**Kick-off: optical fibre feedthrough on a CF40 flange**

Our vacuum customers want light out of, or into, ultra-high-vacuum chambers for spectroscopy, pyrometry and plasma end-point detection. We need a feedthrough that bolts to a chamber port and takes an ordinary patch cable on each side. Plan for 600 a year.

**It must fit**
- A CF40 port to ISO 3669: flange 69.85 mm across and 12.7 mm thick, six M6 bolts on a 58.7 mm circle, 2 mm copper gasket in a 48.3 mm recess, sealing edge on 41.9 mm.
- Male SMA 905 (IEC 61754-22) on both sides: 3.17 mm pin, 9.8 mm from shoulder to tip, 1/4-36 UNS coupling thread. The customer supplies the mating sleeves.
- Patch cables with a 0.1 mm core and numerical aperture 0.22, used from 400 to 2400 nm.

**Targets**
- Loss from cable to cable: 2.5 dB at most.
- Chamber pressure down to 2e-10 mbar with room air outside. Helium leak below 1e-9 mbar l/s.
- Repeated bakes at 220 °C under heating tape, which overshoots.
- No polymer, grease, zinc or brass exposed to the vacuum.
- The gasket can be helium tested with the flange bolted up.
- A 20 N sideways knock at either bare tip leaves nothing bent.
- Couplings are tightened by gloved fingers, up to 0.3 N·m, with at least 12 mm of finger room between flange and coupling.
- The optical ends arrive clean and stay protected until use. In that state nothing stands more than 40 mm beyond either flange face.

**Who makes it**
We are a vacuum-hardware shop with turning, milling, grinding, spark erosion, sheet work, furnace brazing, TIG and laser welding, and a clean room. Outside suppliers cover casting, forging, moulding, stamping, plating, ceramics, glass and fibre optics.

The designer's answer:

### What the brief comes down to

The pressure load is small: 1 bar over the 41.9 mm sealing circle is 0.1 × 1379 mm² = 138 N. The hard parts are heat, leakage and light.

Steel grows about 16.8 ppm/K more than silica. Heating tape overshoots, so I size for 250 °C, not 220 °C. Over 70 mm and 230 K the steel outgrows the fibre by about 0.27 mm.

Each cable joint has two glass faces at 0.15 dB each, and a 0.01 mm offset of a 0.1 mm core costs about 0.6 dB. Two joints make 1.8 dB, which leaves 0.7 dB of the budget.

### One unbroken fibre

A window in the flange with a fibre on each side is easy to seal. But in 1 mm of glass, light at 0.22 aperture spreads from 0.1 to about 0.4 mm, and the next core catches about a sixteenth of it. Lenses would recover some, but add faces and alignment. One fibre from tip to tip adds no joint.

### Sealing at the vacuum tip

Epoxy round the fibre is ruled out on the vacuum side, so the seal is glass. It could sit in the middle, near the flange. Then the inside of the vacuum connector would outgas into the chamber, and the fibre's polyimide coat would face it. At the tip, neither happens.

The pocket there is 0.35 mm across and 0.5 mm deep, in a solid steel end 3.17 mm across. The fibre is bared to its 0.12 mm cladding only inside the glass. Solder glass of 7 ppm/K sets at 300 °C. On cooling to 20 °C the steel shrinks about 10 ppm/K × 280 K = 0.28 % more than the glass and squeezes it. At 250 °C only 0.05 % is left.

Behind the pocket, a 0.144 mm bore centres the 0.14 mm coated fibre. It is only 0.3 mm long, since a fine bore is slow to erode.

### Slack for the bake

A fibre fixed straight at both tips would stretch 0.27 / 69.8 = 0.39 % at 250 °C. At 72 GPa that is 280 MPa, or about 3 N on a hot seal. So 0.35 mm of extra fibre goes in.

It needs somewhere to lie. In one easy turn it swings 1.6 mm off the axis, inside a shell bored 3.6 mm. The tightest bend is about 50 mm radius, so bending stress is 72 000 × 0.06 / 50 = 86 MPa.

The hollow is vented to room air by a 0.9 mm hole on the air side, so a bake builds no pressure in it.

### A separate stem

Flange and tube could be turned as one piece. The tube is 39.2 mm long, so that means three times the length of 70 mm bar, and a leaking ferrule weld or a broken fibre would scrap a finished knife edge. I make the stem separately, test it, then weld it in.

The shell has a 9.46 mm boss in a 9.5 mm flange bore. A 10 mm head lies on the recess floor and is welded round its edge on the vacuum side. It overlaps the chamfered bore by only 0.15 mm a side, so the boss fits closely to centre it. The gap behind it opens to air, so it traps nothing.

The connector ferrules are separate from the shell. A coupling nut with a 4.8 mm rear bore cannot pass the 5.5 mm collar in front or the 6 mm tube behind, so it must go on from the ferrule's tail before the two are joined. The finished air end then has to pass the flange's 8 mm bore, which holds the nut to 7.8 mm over its knurl.

### The connector ends

Both ferrules are the same 304L part. A 3.58 mm ground tail sits 7.4 mm deep in the shell. The vacuum ferrule is welded all round, where the shell is thinned to a 0.55 mm lip against a 0.55 mm land, so both sides melt alike. The seam is 15 mm from the glass. The air ferrule needs only tacks.

The nut pulls on the collar and draws the mating sleeve onto the shoulder, so tightening squeezes the ferrule and puts no pull on the weld, only twist. A snap ring keeps the loose nut off the weld, with 0.67 mm of float. The nuts are silver plated, because clean stainless threads gall and grease is barred.

A screwed dust cap covers each tip. It stops on the same shoulder, with its bore 1.2 mm deeper than the pin before the drill cone begins.

### The flange face

The knife tip stands 0.65 mm below the face. With two flanges touching, the tips are 1.3 mm apart and bite 0.7 mm in all into a 2 mm gasket. The 20° outer flank pushes copper against the recess wall. Two grooves across the face carry helium to the gasket, between bolt holes.

### Making 600 a year

Flange, shell, ferrules, nuts and caps are all turned. Dies or moulds would serve few pieces, and the sealing and fitting faces would still need cutting.

- **Flange:** the whole knife edge is cut in one chucking. That asks for a 1 mm land at its root, as wide as the tool's end.
- **Shell:** reamed through, with 0.2 mm mouth chamfers that clear the wheel radius at the root of each ferrule's tail.
- **Ferrule:** drilled, then the pocket and fine bore are spark-eroded, and pin and tail are ground true to that bore.
- **Nut:** knurled on a 7.5 mm blank, with the tap stopping short of the lip.
- **Cap:** turned in 303, which cuts freely and never sees vacuum.

The fibre, the glass preform and the snap rings (for a 3/16 inch shaft) are bought.

### Order of assembly

1. Feed the fibre, overlong and coated end first, in at the vacuum ferrule's tip. Drop in the preform, fuse it by induction at 400 °C, cool slowly and helium test.
2. Slide on the nut and shell from behind. Weld with the tip down, so the nut hangs clear, then snap on the ring.
3. Put the second nut on the air ferrule, thread both over the fibre, seat, tack and fit the ring.
4. Pull the fibre taut, feed back 0.35 mm, clamp it, and set it with a drop of epoxy cured at 150 °C. This end need not seal.
5. Cleave and lap both tips to 9.8 mm. Test leak and loss.
6. Slide the stem into the flange from the vacuum side, weld the head, bake, test again and fit the caps.

### Check against the brief

- **CF40 and SMA 905 sizes:** met. Flange 69.85 by 12.7 mm, recess 48.3 mm, sealing edge 41.9 mm, six 6.7 mm holes on 58.7 mm; pins 3.17 by 9.8 mm, nuts 1/4-36 UNS.
- **Cable fibre:** met, with a 0.1 mm core, 0.22 aperture and 400 to 2400 nm.
- **Loss of 2.5 dB:** to be tested. The estimate is 1.8 dB before any loss across the gaps. The customer's sleeves set those gaps, so we must ask for their length and work out the loss against the 0.7 dB left.
- **2e-10 mbar and helium leak:** to be tested.
- **220 °C bakes:** fibre slack is met, with 0.08 mm left at 250 °C. The glass seal and the air-side epoxy are to be tested; the glass has least compression when hot, which is the design's main risk.
- **Materials in vacuum:** met. Stainless steel, silver, glass and silica only.
- **Gasket test:** met, by the two grooves.
- **20 N at a tip:** met for the ferrule and shell; the air side's tacks are to be tested. The ferrule's tail is weakest: 20 × 16 / 3.25 mm³ = 98 MPa, against 170 MPa yield. Its 0.02 mm of play lets the tacks take load first. The vacuum weld, fused through the 0.35 mm of contact outside the mouth chamfer, takes 20 × 15.8 / 4.85 mm³ = 65 MPa. A coupled cable pulls on a longer lever. At 20 N the tail reaches yield about 12 mm beyond the tip, so cables need their own strain relief.
- **0.3 N·m on a nut:** to be tested. The pull is about 236 N, or 57 MPa where the lip bears on the collar. Should the silver halve the friction, that doubles to 115 MPa, still safe against 170 MPa yield. But the twist can pass through the ferrule into the shell: 128 N round a 4.7 mm circle, which the air side's tacks must hold. Their number and size aren't set yet, and must be worked out for that force before release.
- **Finger room of 12 mm:** met, with 13.4 mm on the vacuum side and 14.9 mm on the air side, nuts fully back.
- **Protected ends within 40 mm:** met, with 36.3 mm on the air side and 34.8 mm on the vacuum side. Whether the ends are clean is to be inspected before the caps go on.

The welded stem cannot be repaired. A broken fibre means a new feedthrough.

design.py (build123d, millimetres) builds the pieces and their assembly, and ends with product, the parts list, where each made piece names the folder of its shop programs. Its other words: bodies: what moves as one, the first standing still; joins: how the copies of a body hold; joints: a tree, each at 0 in the pose drawn; flexible: thin and springy; stops: copies that meet at the end of a range; order: each copy with the way it comes from, and how far; show: about six seconds of the product at work; stands: false if it is held, hung or bolted down; mounted: what a wall, door or bench holds; beside: lies by the product; part_of: the larger machine; in_place: wound, tied or threaded where it sits; yearly: how many are made in a year; spec: the ratings, loads, sizes and flows of such a product.

FILE: design.py
"""Ultra-high-vacuum fibre feedthrough: a CF40 flange with a male SMA 905 connector on each side."""
from math import cos, pi, radians, sin, sqrt, tan

from build123d import *


EDGE = 0.2  # broken edges
SEAT_EDGE = 0.1  # clears the tool radius under a shoulder
DRILL_POINT = 118

# Flange: fixed CF40 (2.75 inch), ISO 3669
FLANGE_D = 69.85
FLANGE_T = 12.7
FLANGE_CHAMFER = 0.7
RIM_LINE_W = 0.8  # vee line round the middle of the rim
RIM_LINE_DEPTH = 0.3
BOLTS = 6
BOLT_CIRCLE = 58.7
BOLT_HOLE_D = 6.7
BOLT_START = 30
RECESS_D = 48.3  # centres the copper gasket
RECESS_DEPTH = 1.2
KNIFE_D = 41.9
KNIFE_DEPTH = 0.65
KNIFE_FLANK = 20
KNIFE_BACK = 0.2  # radial run of the steep inner flank
ROOT_W = 1  # land between flank and wall, clear of the gasket, as wide as the tool's end
ROOT_FALL = 0.05  # over that land, the relief of the tool's end
LEAK_GROOVES = 2  # they lead helium to the gasket
LEAK_GROOVE_R = 0.75
BOSS_BORE = 9.5
COLLAR_BORE = 8
COLLAR_BORE_L = 1  # step between the two bores

# Shell
SLIP = 0.04  # a laser weld bridges only a close fit
COLLAR_PLAY = 0.1
HEAD_D = 10
HEAD_T = 0.7
COLLAR_PROUD = 1
TUBE_D = 6
TUBE_FILLET = 0.3
TUBE_L = 13  # on each side
WELD_LIP_L = 1.4
SHELL_BORE = 3.6
SHELL_MOUTH = 0.2  # chamfer that clears the wheel's radius at the root of a ferrule's tail
VENT_D = 0.9  # keeps the inside at room pressure
VENT_FROM_COLLAR = 3.3

# Ferrule: SMA 905, IEC 61754-22
PIN_D = 3.17
PIN_L = 9.8
PIN_CHAMFER = 0.4
SHOULDER_D = 4.5  # stops the mating sleeve or the cap
SHOULDER_L = 2.4
THRUST_D = 5.5  # the collar that the nut pulls on
THRUST_L = 1.2
JOURNAL_D = 4.7
JOURNAL_L = 2.4
LAND_L = 0.55
GROOVE_D = 4.1
GROOVE_W = 0.5
TAIL_PLAY = 0.02  # ground tail in the reamed shell
TAIL_L = 7.4
TAIL_LEAD = 0.4
TAIL_BORE = 2.6
TAIL_BORE_L = 11.2
PIN_BORE = 1.8
TIP_WALL = 1.3  # from the end of the pin's bore to the tip
POCKET_D = 0.35  # in the solid tip, for the glass or the epoxy
POCKET_L = 0.5
FIBRE_BORE = 0.144  # centres the fibre just behind the pocket

# Fibre
FIBRE_D = 0.14  # over the polyimide coat, which keeps the silica off the steel
CLADDING_D = 0.12  # bared only inside the glass seal
FIBRE_SLACK = 0.35  # at 20 C; the steel outgrows the silica by 0.27 at 250 C
BOW_STEPS = 16

# Coupling nut: SMA 905, 1/4-36 UNS
THREAD_D = 6.35
THREAD_PITCH = 25.4 / 36
NUT_D = 7.8  # passes the flange's bore on the finished stem
NUT_L = 7.2
NUT_LIP_T = 0.8
NUT_LIP_BORE = 4.8
NUT_CORE_D = 5.6
NUT_THREAD_L = 4.8  # the tap stops short of the lip
NUT_BACK_CHAMFER = 0.4
BAND_D = 7.5
BAND_L = 2.2
KNURL_TEETH = 40
KNURL_HELIX = 30
KNURL_GAP = 0.02  # between the feet of two teeth

# Crescent retaining ring for a 3/16 inch shaft
CLIP_D = 6.2
CLIP_T = 0.38
CLIP_MOUTH = 3.9

# Dust cap: 1/4-36 UNS
CAP_L = 16.3
CAP_THREAD_L = 2.8
CAP_LEAD = 0.45
NECK_D = 4.8
NECK_L = 2
CAP_BORE = 3.3
CAP_BORE_L = 11
STANDING_CAP_AT = (21.5, -25.9, 0)
LYING_CAP_AT = (43.3, -31.4, THREAD_D / 2)
LYING_CAP_TURN = 197

# Sizes that follow
KNIFE_ROOT_D = RECESS_D - 2 * ROOT_W
KNIFE_ROOT_DEPTH = KNIFE_DEPTH + (KNIFE_ROOT_D - KNIFE_D) / 2 * tan(radians(KNIFE_FLANK))
WALL_DEPTH = KNIFE_ROOT_DEPTH + ROOT_FALL
WEB_T = FLANGE_T - RECESS_DEPTH
BOSS_D = BOSS_BORE - SLIP
BOSS_L = WEB_T - COLLAR_BORE_L - EDGE
COLLAR_D = COLLAR_BORE - COLLAR_PLAY
COLLAR_Z = WEB_T + COLLAR_PROUD
AIR_END_Z = COLLAR_Z + TUBE_L
VACUUM_END_Z = -HEAD_T - TUBE_L
LIP_CONE = (TUBE_D - JOURNAL_D) / 2
VENT_Z = COLLAR_Z + VENT_FROM_COLLAR
TAIL_D = SHELL_BORE - TAIL_PLAY
THRUST_Z = JOURNAL_L + THRUST_L
SHOULDER_Z = THRUST_Z + SHOULDER_L
TIP_Z = SHOULDER_Z + PIN_L
POCKET_Z = TIP_Z - POCKET_L
STEM_L = AIR_END_Z - VACUUM_END_Z + 2 * TIP_Z
BOW_L = STEM_L - 2 * TIP_WALL
BOW_R = sqrt(FIBRE_SLACK * BOW_L) / pi
NUT_Z = JOURNAL_L - NUT_LIP_T
NUT_FLOAT = NUT_Z - LAND_L - CLIP_T
KNURL_DEPTH = (NUT_D - BAND_D) / 2
NECK_DEPTH = (THREAD_D - NECK_D) / 2

UP = (Align.CENTER, Align.CENTER, Align.MIN)


def drill_cone(d):
    """Length of a drill's point."""
    return d / 2 / tan(radians(DRILL_POINT / 2))


def rim(part, d, z):
    """The round edge of that diameter at that height."""
    circles = part.edges().filter_by(GeomType.CIRCLE)
    return [e for e in circles if abs(2 * e.radius - d) < 1e-4 and abs(e.arc_center.Z - z) < 1e-4]


def drilled(d, start, length):
    """Half the section of a drilled hole that points along +z."""
    return (0, start), (d / 2, start), (d / 2, start + length), (0, start + length + drill_cone(d))


def make_flange():
    """The sealing face lies on z = 0, the air face above it."""
    r = FLANGE_D / 2
    with BuildPart() as flange:
        Cylinder(r, FLANGE_T, align=UP)
        chamfer(flange.edges().filter_by(GeomType.CIRCLE), FLANGE_CHAMFER)
        with BuildSketch(Plane.XZ):
            # Gasket recess with the knife edge
            Polygon((0, 0), (RECESS_D / 2, 0), (RECESS_D / 2, WALL_DEPTH), (KNIFE_ROOT_D / 2, KNIFE_ROOT_DEPTH),
                    (KNIFE_D / 2, KNIFE_DEPTH), (KNIFE_D / 2 - KNIFE_BACK, RECESS_DEPTH), (0, RECESS_DEPTH), align=None)
            # Rim line
            with Locations((r, FLANGE_T / 2)):
                Polygon((0, -RIM_LINE_W / 2), (0, RIM_LINE_W / 2), (-RIM_LINE_DEPTH, 0), align=None)
        revolve(axis=Axis.Z, mode=Mode.SUBTRACT)
        # Seat of the shell
        Cylinder(BOSS_BORE / 2, FLANGE_T - COLLAR_BORE_L, align=UP, mode=Mode.SUBTRACT)
        Hole(COLLAR_BORE / 2)
        chamfer(rim(flange, BOSS_BORE, RECESS_DEPTH), SEAT_EDGE)
        # Bolt holes
        with PolarLocations(BOLT_CIRCLE / 2, BOLTS, BOLT_START):
            Hole(BOLT_HOLE_D / 2)
        chamfer(rim(flange, BOLT_HOLE_D, 0) + rim(flange, BOLT_HOLE_D, FLANGE_T), EDGE)
        # Leak-test grooves
        with PolarLocations(KNIFE_ROOT_D / 2, LEAK_GROOVES):
            Cylinder(LEAK_GROOVE_R, r, rotation=(0, 90, 0), align=UP, mode=Mode.SUBTRACT)
    return flange.part


def make_shell():
    """The head bears on the floor of the flange's recess at z = 0; the air end points up."""
    lip_root = VACUUM_END_Z + WELD_LIP_L
    steps = [(JOURNAL_D, VACUUM_END_Z, lip_root), (TUBE_D, lip_root, AIR_END_Z),
             (HEAD_D, -HEAD_T, 0), (BOSS_D, 0, BOSS_L), (COLLAR_D, BOSS_L, COLLAR_Z)]
    with BuildPart() as shell:
        for d, start, end in steps:
            with Locations((0, 0, start)):
                Cylinder(d / 2, end - start, align=UP)
        chamfer(rim(shell, TUBE_D, AIR_END_Z) + rim(shell, COLLAR_D, COLLAR_Z) + rim(shell, BOSS_D, BOSS_L), EDGE)
        fillet(rim(shell, TUBE_D, COLLAR_Z) + rim(shell, TUBE_D, -HEAD_T), TUBE_FILLET)
        # Cone down to the weld lip
        with BuildSketch(Plane.XZ):
            with Locations((TUBE_D / 2, lip_root)):
                Polygon((-LIP_CONE, 0), (0, 0), (0, LIP_CONE), align=None)
        revolve(axis=Axis.Z, mode=Mode.SUBTRACT)
        Hole(SHELL_BORE / 2)
        chamfer(rim(shell, SHELL_BORE, VACUUM_END_Z) + rim(shell, SHELL_BORE, AIR_END_Z), SHELL_MOUTH)
        # Vent
        with BuildSketch(Plane.XZ):
            with Locations((0, VENT_Z)):
                Circle(VENT_D / 2)
        extrude(amount=-TUBE_D, mode=Mode.SUBTRACT)
    return shell.part


def make_ferrule():
    """It seats on the shell's end at z = 0; the tip points up."""
    steps = [(TAIL_D, -TAIL_L, 0), (JOURNAL_D, 0, LAND_L), (GROOVE_D, LAND_L, LAND_L + GROOVE_W),
             (JOURNAL_D, LAND_L + GROOVE_W, JOURNAL_L), (THRUST_D, JOURNAL_L, THRUST_Z),
             (SHOULDER_D, THRUST_Z, SHOULDER_Z), (PIN_D, SHOULDER_Z, TIP_Z)]
    with BuildPart() as ferrule:
        for d, start, end in steps:
            with Locations((0, 0, start)):
                Cylinder(d / 2, end - start, align=UP)
        chamfer(rim(ferrule, PIN_D, TIP_Z), PIN_CHAMFER)
        with BuildSketch(Plane.XZ):
            # Two drilled bores, whose cones guide the fibre
            Polygon(*drilled(TAIL_BORE, -TAIL_L, TAIL_BORE_L), align=None)
            Polygon(*drilled(PIN_BORE, 0, TIP_Z - TIP_WALL), align=None)
            # Lead-in of the tail
            with Locations((TAIL_D / 2, -TAIL_L)):
                Polygon((-EDGE, 0), (0, 0), (0, TAIL_LEAD), align=None)
        revolve(axis=Axis.Z, mode=Mode.SUBTRACT)
        with Locations((0, 0, TIP_Z)):
            CounterBoreHole(FIBRE_BORE / 2, POCKET_D / 2, POCKET_L)
    return ferrule.part


def make_nut():
    """The back of the lip lies on z = 0, the mouth is at the top."""
    wide = pi * BAND_D / KNURL_TEETH
    long = wide / tan(radians(KNURL_HELIX))
    rows = int(2 * (NUT_L - BAND_L - NUT_BACK_CHAMFER) / long) - 1
    with BuildPart() as diamond:
        with BuildSketch(Plane.YZ.offset(BAND_D / 2 - KNURL_GAP)):
            Polygon((wide / 2, 0), (0, long / 2), (-wide / 2, 0), (0, -long / 2))
            offset(amount=-KNURL_GAP / 2)
        extrude(amount=KNURL_DEPTH + KNURL_GAP, taper=45)
    with BuildPart() as nut:
        Cylinder(BAND_D / 2, NUT_L, align=UP)
        chamfer(rim(nut, BAND_D, NUT_L), EDGE)
        chamfer(rim(nut, BAND_D, 0), NUT_BACK_CHAMFER - KNURL_DEPTH)
        with Locations((0, 0, NUT_L)):
            CounterBoreHole(NUT_LIP_BORE / 2, NUT_CORE_D / 2, NUT_L - NUT_LIP_T)
            Hole(THREAD_D / 2, NUT_THREAD_L)
        chamfer(rim(nut, NUT_LIP_BORE, NUT_LIP_T), SEAT_EDGE)
        # Diamond knurl
        for row in range(rows):
            with Locations((0, 0, NUT_L - BAND_L - (row + 1) * long / 2)):
                with PolarLocations(0, KNURL_TEETH, row * 180 / KNURL_TEETH):
                    add(diamond.part)
    return nut.part


def make_clip():
    with BuildPart() as clip:
        with BuildSketch():
            Circle(CLIP_D / 2)
            Circle(GROOVE_D / 2, mode=Mode.SUBTRACT)
            Rectangle(CLIP_MOUTH, CLIP_D, align=(Align.CENTER, Align.MAX), mode=Mode.SUBTRACT)
        extrude(amount=CLIP_T)
    return clip.part


def make_glass_seal():
    """The solid tip shrinks onto it, and keeps it in compression up to 250 C."""
    # The preform goes in with 0.05 of play outside and 0.02 inside; it is drawn as fused and polished flush
    with BuildPart() as seal:
        Cylinder(POCKET_D / 2, POCKET_L, align=UP)
        Hole(CLADDING_D / 2)
    return seal.part


def make_epoxy_plug():
    # The glue line that beds the fibre in the air tip, polished flush
    with BuildPart() as plug:
        Cylinder(POCKET_D / 2, POCKET_L, align=UP)
        Hole(FIBRE_D / 2)
    return plug.part


def make_fibre():
    """The vacuum end lies on z = 0."""
    # Straight through both tips; between them the slack lies in one easy turn of R50, which a bake draws out
    bow = []
    for step in range(BOW_STEPS + 1):
        t = step / BOW_STEPS
        r = BOW_R * sin(pi * t) ** 2
        bow.append((r * cos(2 * pi * t), r * sin(2 * pi * t), TIP_WALL + t * BOW_L))
    with BuildPart() as fibre:
        with BuildLine():
            Line((0, 0, POCKET_L), bow[0])
            Spline(bow, tangents=[(0, 0, 1), (0, 0, 1)])
            Line(bow[-1], (0, 0, STEM_L))
        with BuildSketch(Plane.XY.offset(POCKET_L)):
            Circle(FIBRE_D / 2)
        sweep()
        Cylinder(CLADDING_D / 2, POCKET_L, align=UP)
    return fibre.part


def make_dust_cap():
    """The mouth lies on z = 0."""
    with BuildPart() as cap:
        Cylinder(THREAD_D / 2, CAP_L, align=UP)
        chamfer(rim(cap, THREAD_D, 0), CAP_LEAD)
        chamfer(rim(cap, THREAD_D, CAP_L), EDGE)
        with BuildSketch(Plane.XZ):
            Polygon(*drilled(CAP_BORE, 0, CAP_BORE_L), align=None)
            # Neck, where the thread runs out
            with Locations((THREAD_D / 2, CAP_THREAD_L)):
                Polygon((0, 0), (0, NECK_L), (-NECK_DEPTH, NECK_L - NECK_DEPTH), (-NECK_DEPTH, NECK_DEPTH), align=None)
        revolve(axis=Axis.Z, mode=Mode.SUBTRACT)
    return cap.part


AXIS_Z = FLANGE_D / 2
FLANGE_PLACE = Location((0, FLANGE_T, AXIS_Z), (90, 0, 0))
SHELL_PLACE = FLANGE_PLACE * Pos(Z=RECESS_DEPTH)
AIR_END = SHELL_PLACE * Pos(Z=AIR_END_Z)
VACUUM_END = SHELL_PLACE * Location((0, 0, VACUUM_END_Z), (0, 180, 0))

if __name__ == "__main__":
    ferrule, nut, clip, cap = make_ferrule(), make_nut(), make_clip(), make_dust_cap()
    assembly = Compound(children=[
        FLANGE_PLACE * make_flange(),  # Flange-1
        SHELL_PLACE * make_shell(),  # Shell-1
        AIR_END * ferrule,  # Ferrule-1
        VACUUM_END * ferrule,  # Ferrule-2
        AIR_END * Pos(Z=NUT_Z - NUT_FLOAT) * nut,  # Coupling nut-1
        VACUUM_END * Pos(Z=NUT_Z) * nut,  # Coupling nut-2
        AIR_END * Pos(Z=LAND_L) * clip,  # Nut clip-1
        VACUUM_END * Pos(Z=LAND_L) * clip,  # Nut clip-2
        VACUUM_END * Pos(Z=POCKET_Z) * make_glass_seal(),  # Glass seal-1
        AIR_END * Pos(Z=POCKET_Z) * make_epoxy_plug(),  # Epoxy plug-1
        AIR_END * Pos(Z=TIP_Z - STEM_L) * make_fibre(),  # Fibre-1
        Location(STANDING_CAP_AT) * cap,  # Dust cap-1
        Location(LYING_CAP_AT, (0, 0, LYING_CAP_TURN)) * Rot(Y=90) * cap,  # Dust cap-2
    ])

AIR, VACUUM = [0, -1, 0], [0, 1, 0]
product = {
    "name": "CF40 optical fibre feedthrough, SMA 905",
    "yearly": 600,
    "pieces": {
        "Flange": {"folder": "flange", "material": "stainless steel 304L", "finish": "stainless steel"},
        "Shell": {"folder": "shell", "material": "stainless steel 304L", "finish": "stainless steel"},
        "Ferrule": {"folder": "ferrule", "material": "stainless steel 304L", "finish": "stainless steel"},
        "Coupling nut": {"folder": "nut", "material": "stainless steel 304", "finish": "silver",  # plated against galling
                         "threads": [{"male": False, "d": THREAD_D, "pitch": THREAD_PITCH,
                                      "from": [0, 0, NUT_L], "to": [0, 0, NUT_L - NUT_THREAD_L]}]},
        "Dust cap": {"folder": "dust_cap", "material": "stainless steel 303", "finish": "stainless steel",
                     "threads": [{"male": True, "d": THREAD_D, "pitch": THREAD_PITCH,
                                  "from": [0, 0, 0], "to": [0, 0, CAP_THREAD_L]}]},
        "Glass seal": {"bought": "solder-glass preform for fibre seals, 0.3 x 0.14 x 1, ceramic-filled, 7 ppm/K, fuses at 400 C, sets at 300 C",
                       "material": "glass", "finish": "dark grey", "grams": 0.0003},
        "Fibre": {"bought": "optical fibre, step index 100/120/140 um, low-OH silica, polyimide coat, 0.22 NA, 400-2400 nm",
                  "material": "quartz glass", "finish": "clear", "grams": 0.002, "flexible": True},
        # A connector epoxy for 250 C, on the air side only
        "Epoxy plug": {"folder": "epoxy_plug", "material": "cast epoxy", "finish": "clear"},
        "Nut clip": {"bought": "crescent retaining ring (C-clip) for a 3/16 inch shaft, stainless",
                     "material": "stainless spring steel 301", "finish": "stainless steel", "grams": 0.04, "flexible": True},
    },
    "bodies": {"feedthrough": ["Flange-1"], "air nut": ["Coupling nut-1"], "vacuum nut": ["Coupling nut-2"]},
    "joins": [
        ["Shell-1", "Flange-1", "weld"],  # laser, round the head on the vacuum side
        ["Ferrule-2", "Shell-1", "weld"],  # laser, round the lip
        ["Ferrule-1", "Shell-1", "weld"],  # laser tacks, which need not seal
        # These two are fused, with no adhesive: the preform is melted by induction and wets steel and fibre
        ["Glass seal-1", "Ferrule-2", "glue"],
        ["Fibre-1", "Glass seal-1", "glue"],
        ["Epoxy plug-1", "Ferrule-1", "glue"],
        ["Fibre-1", "Epoxy plug-1", "glue"],
        ["Nut clip-1", "Ferrule-1", "snap"],
        ["Nut clip-2", "Ferrule-2", "snap"],
    ],
    # The nuts run free until a cap or mating sleeve is screwed home on the shoulder; thread friction then holds them
    "joints": [
        {"name": "air", "type": "turn-slide", "on": "feedthrough", "moves": "air nut",
         "at": list(AIR_END.position), "axis": AIR, "range": [0, NUT_FLOAT]},
        {"name": "vacuum", "type": "turn-slide", "on": "feedthrough", "moves": "vacuum nut",
         "at": list(VACUUM_END.position), "axis": VACUUM, "range": [-NUT_FLOAT, 0]},
    ],
    "stops": [
        {"joint": "air.slide", "at": NUT_FLOAT, "between": ["Coupling nut-1", "Ferrule-1"]},
        {"joint": "air.slide", "at": 0, "between": ["Coupling nut-1", "Nut clip-1"]},
        {"joint": "vacuum.slide", "at": 0, "between": ["Coupling nut-2", "Ferrule-2"]},
        {"joint": "vacuum.slide", "at": -NUT_FLOAT, "between": ["Coupling nut-2", "Nut clip-2"]},
    ],
    "order": [
        {"group": "stem", "steps": [
            {"put": ["Ferrule-2"]},
            {"put": ["Fibre-1"], "in_place": "threaded"},  # overlong, coated end first, in at the tip
            # Fused in the bare ferrule, tip up and fibre taut; cooled slowly and helium tested
            {"put": ["Glass seal-1"], "from": VACUUM, "travel": 3},
            {"put": ["Coupling nut-2"], "from": AIR, "travel": 70},
            {"put": ["Shell-1"], "from": AIR, "travel": 60},  # welded tip down, so that the nut hangs clear of the seam
            {"put": ["Nut clip-2"], "from": [0, 0, 1], "travel": 8},
            {"group": "air connector", "steps": [
                {"put": ["Ferrule-1"]},
                {"put": ["Coupling nut-1"], "from": VACUUM, "travel": 20}]},
            # Threaded in the hand on the fibre's overlength, which shows at the tip before the tail enters the shell
            {"put": ["@air connector"], "from": AIR, "travel": 26},
            {"put": ["Nut clip-1"], "from": [0, 0, 1], "travel": 8},
            # A steel clamp on the pin feeds the taut fibre back by FIBRE_SLACK, and centres it while a drop on the tip cures;
            # both ends are then cleaved and lapped with their pins to PIN_L
            {"put": ["Epoxy plug-1"], "in_place": "poured"}]},
        {"put": ["Flange-1"]},
        {"put": ["@stem"], "from": VACUUM, "travel": 45},  # once it has passed its leak and loss tests
        {"put": ["Dust cap-1", "Dust cap-2"], "from": [0, 0, 1], "travel": 20},
    ],
    "show": [
        {"move": {"vacuum.slide": -NUT_FLOAT}, "seconds": 1},
        {"move": {"vacuum.slide": 0, "vacuum.turn": 1080}, "seconds": 2},
        {"move": {"air.slide": NUT_FLOAT, "air.turn": 1080}, "seconds": 3},
    ],
    "stands": False,
    "mounted": ["Flange-1"],  # bolted to the chamber's port
    "beside": ["Dust cap-1", "Dust cap-2"],
    "part_of": "vacuum chamber",
    "spec": {
        "mates": [["Flange-1", "CF40 flange", list(FLANGE_PLACE.position), VACUUM],
                  ["Ferrule-1", "SMA 905 male", list((AIR_END * Pos(Z=SHOULDER_Z)).position), AIR],
                  ["Ferrule-2", "SMA 905 male", list((VACUUM_END * Pos(Z=SHOULDER_Z)).position), VACUUM],
                  ["Coupling nut-1", "1/4-36 UNS"], ["Coupling nut-2", "1/4-36 UNS"]],
        "vacuum": ["Flange-1", "Shell-1", "Ferrule-2", "Coupling nut-2", "Nut clip-2", "Glass seal-1", "Fibre-1"],
        "mbar": 1.3e-10, "bar": 1, "bake_c": 250, "grams": 360,
        "watts": 1,  # light carried, not power drawn
        "loads": [{"on": "Ferrule-1", "newtons": 20, "way": [0, 0, -1]}],
    },
}
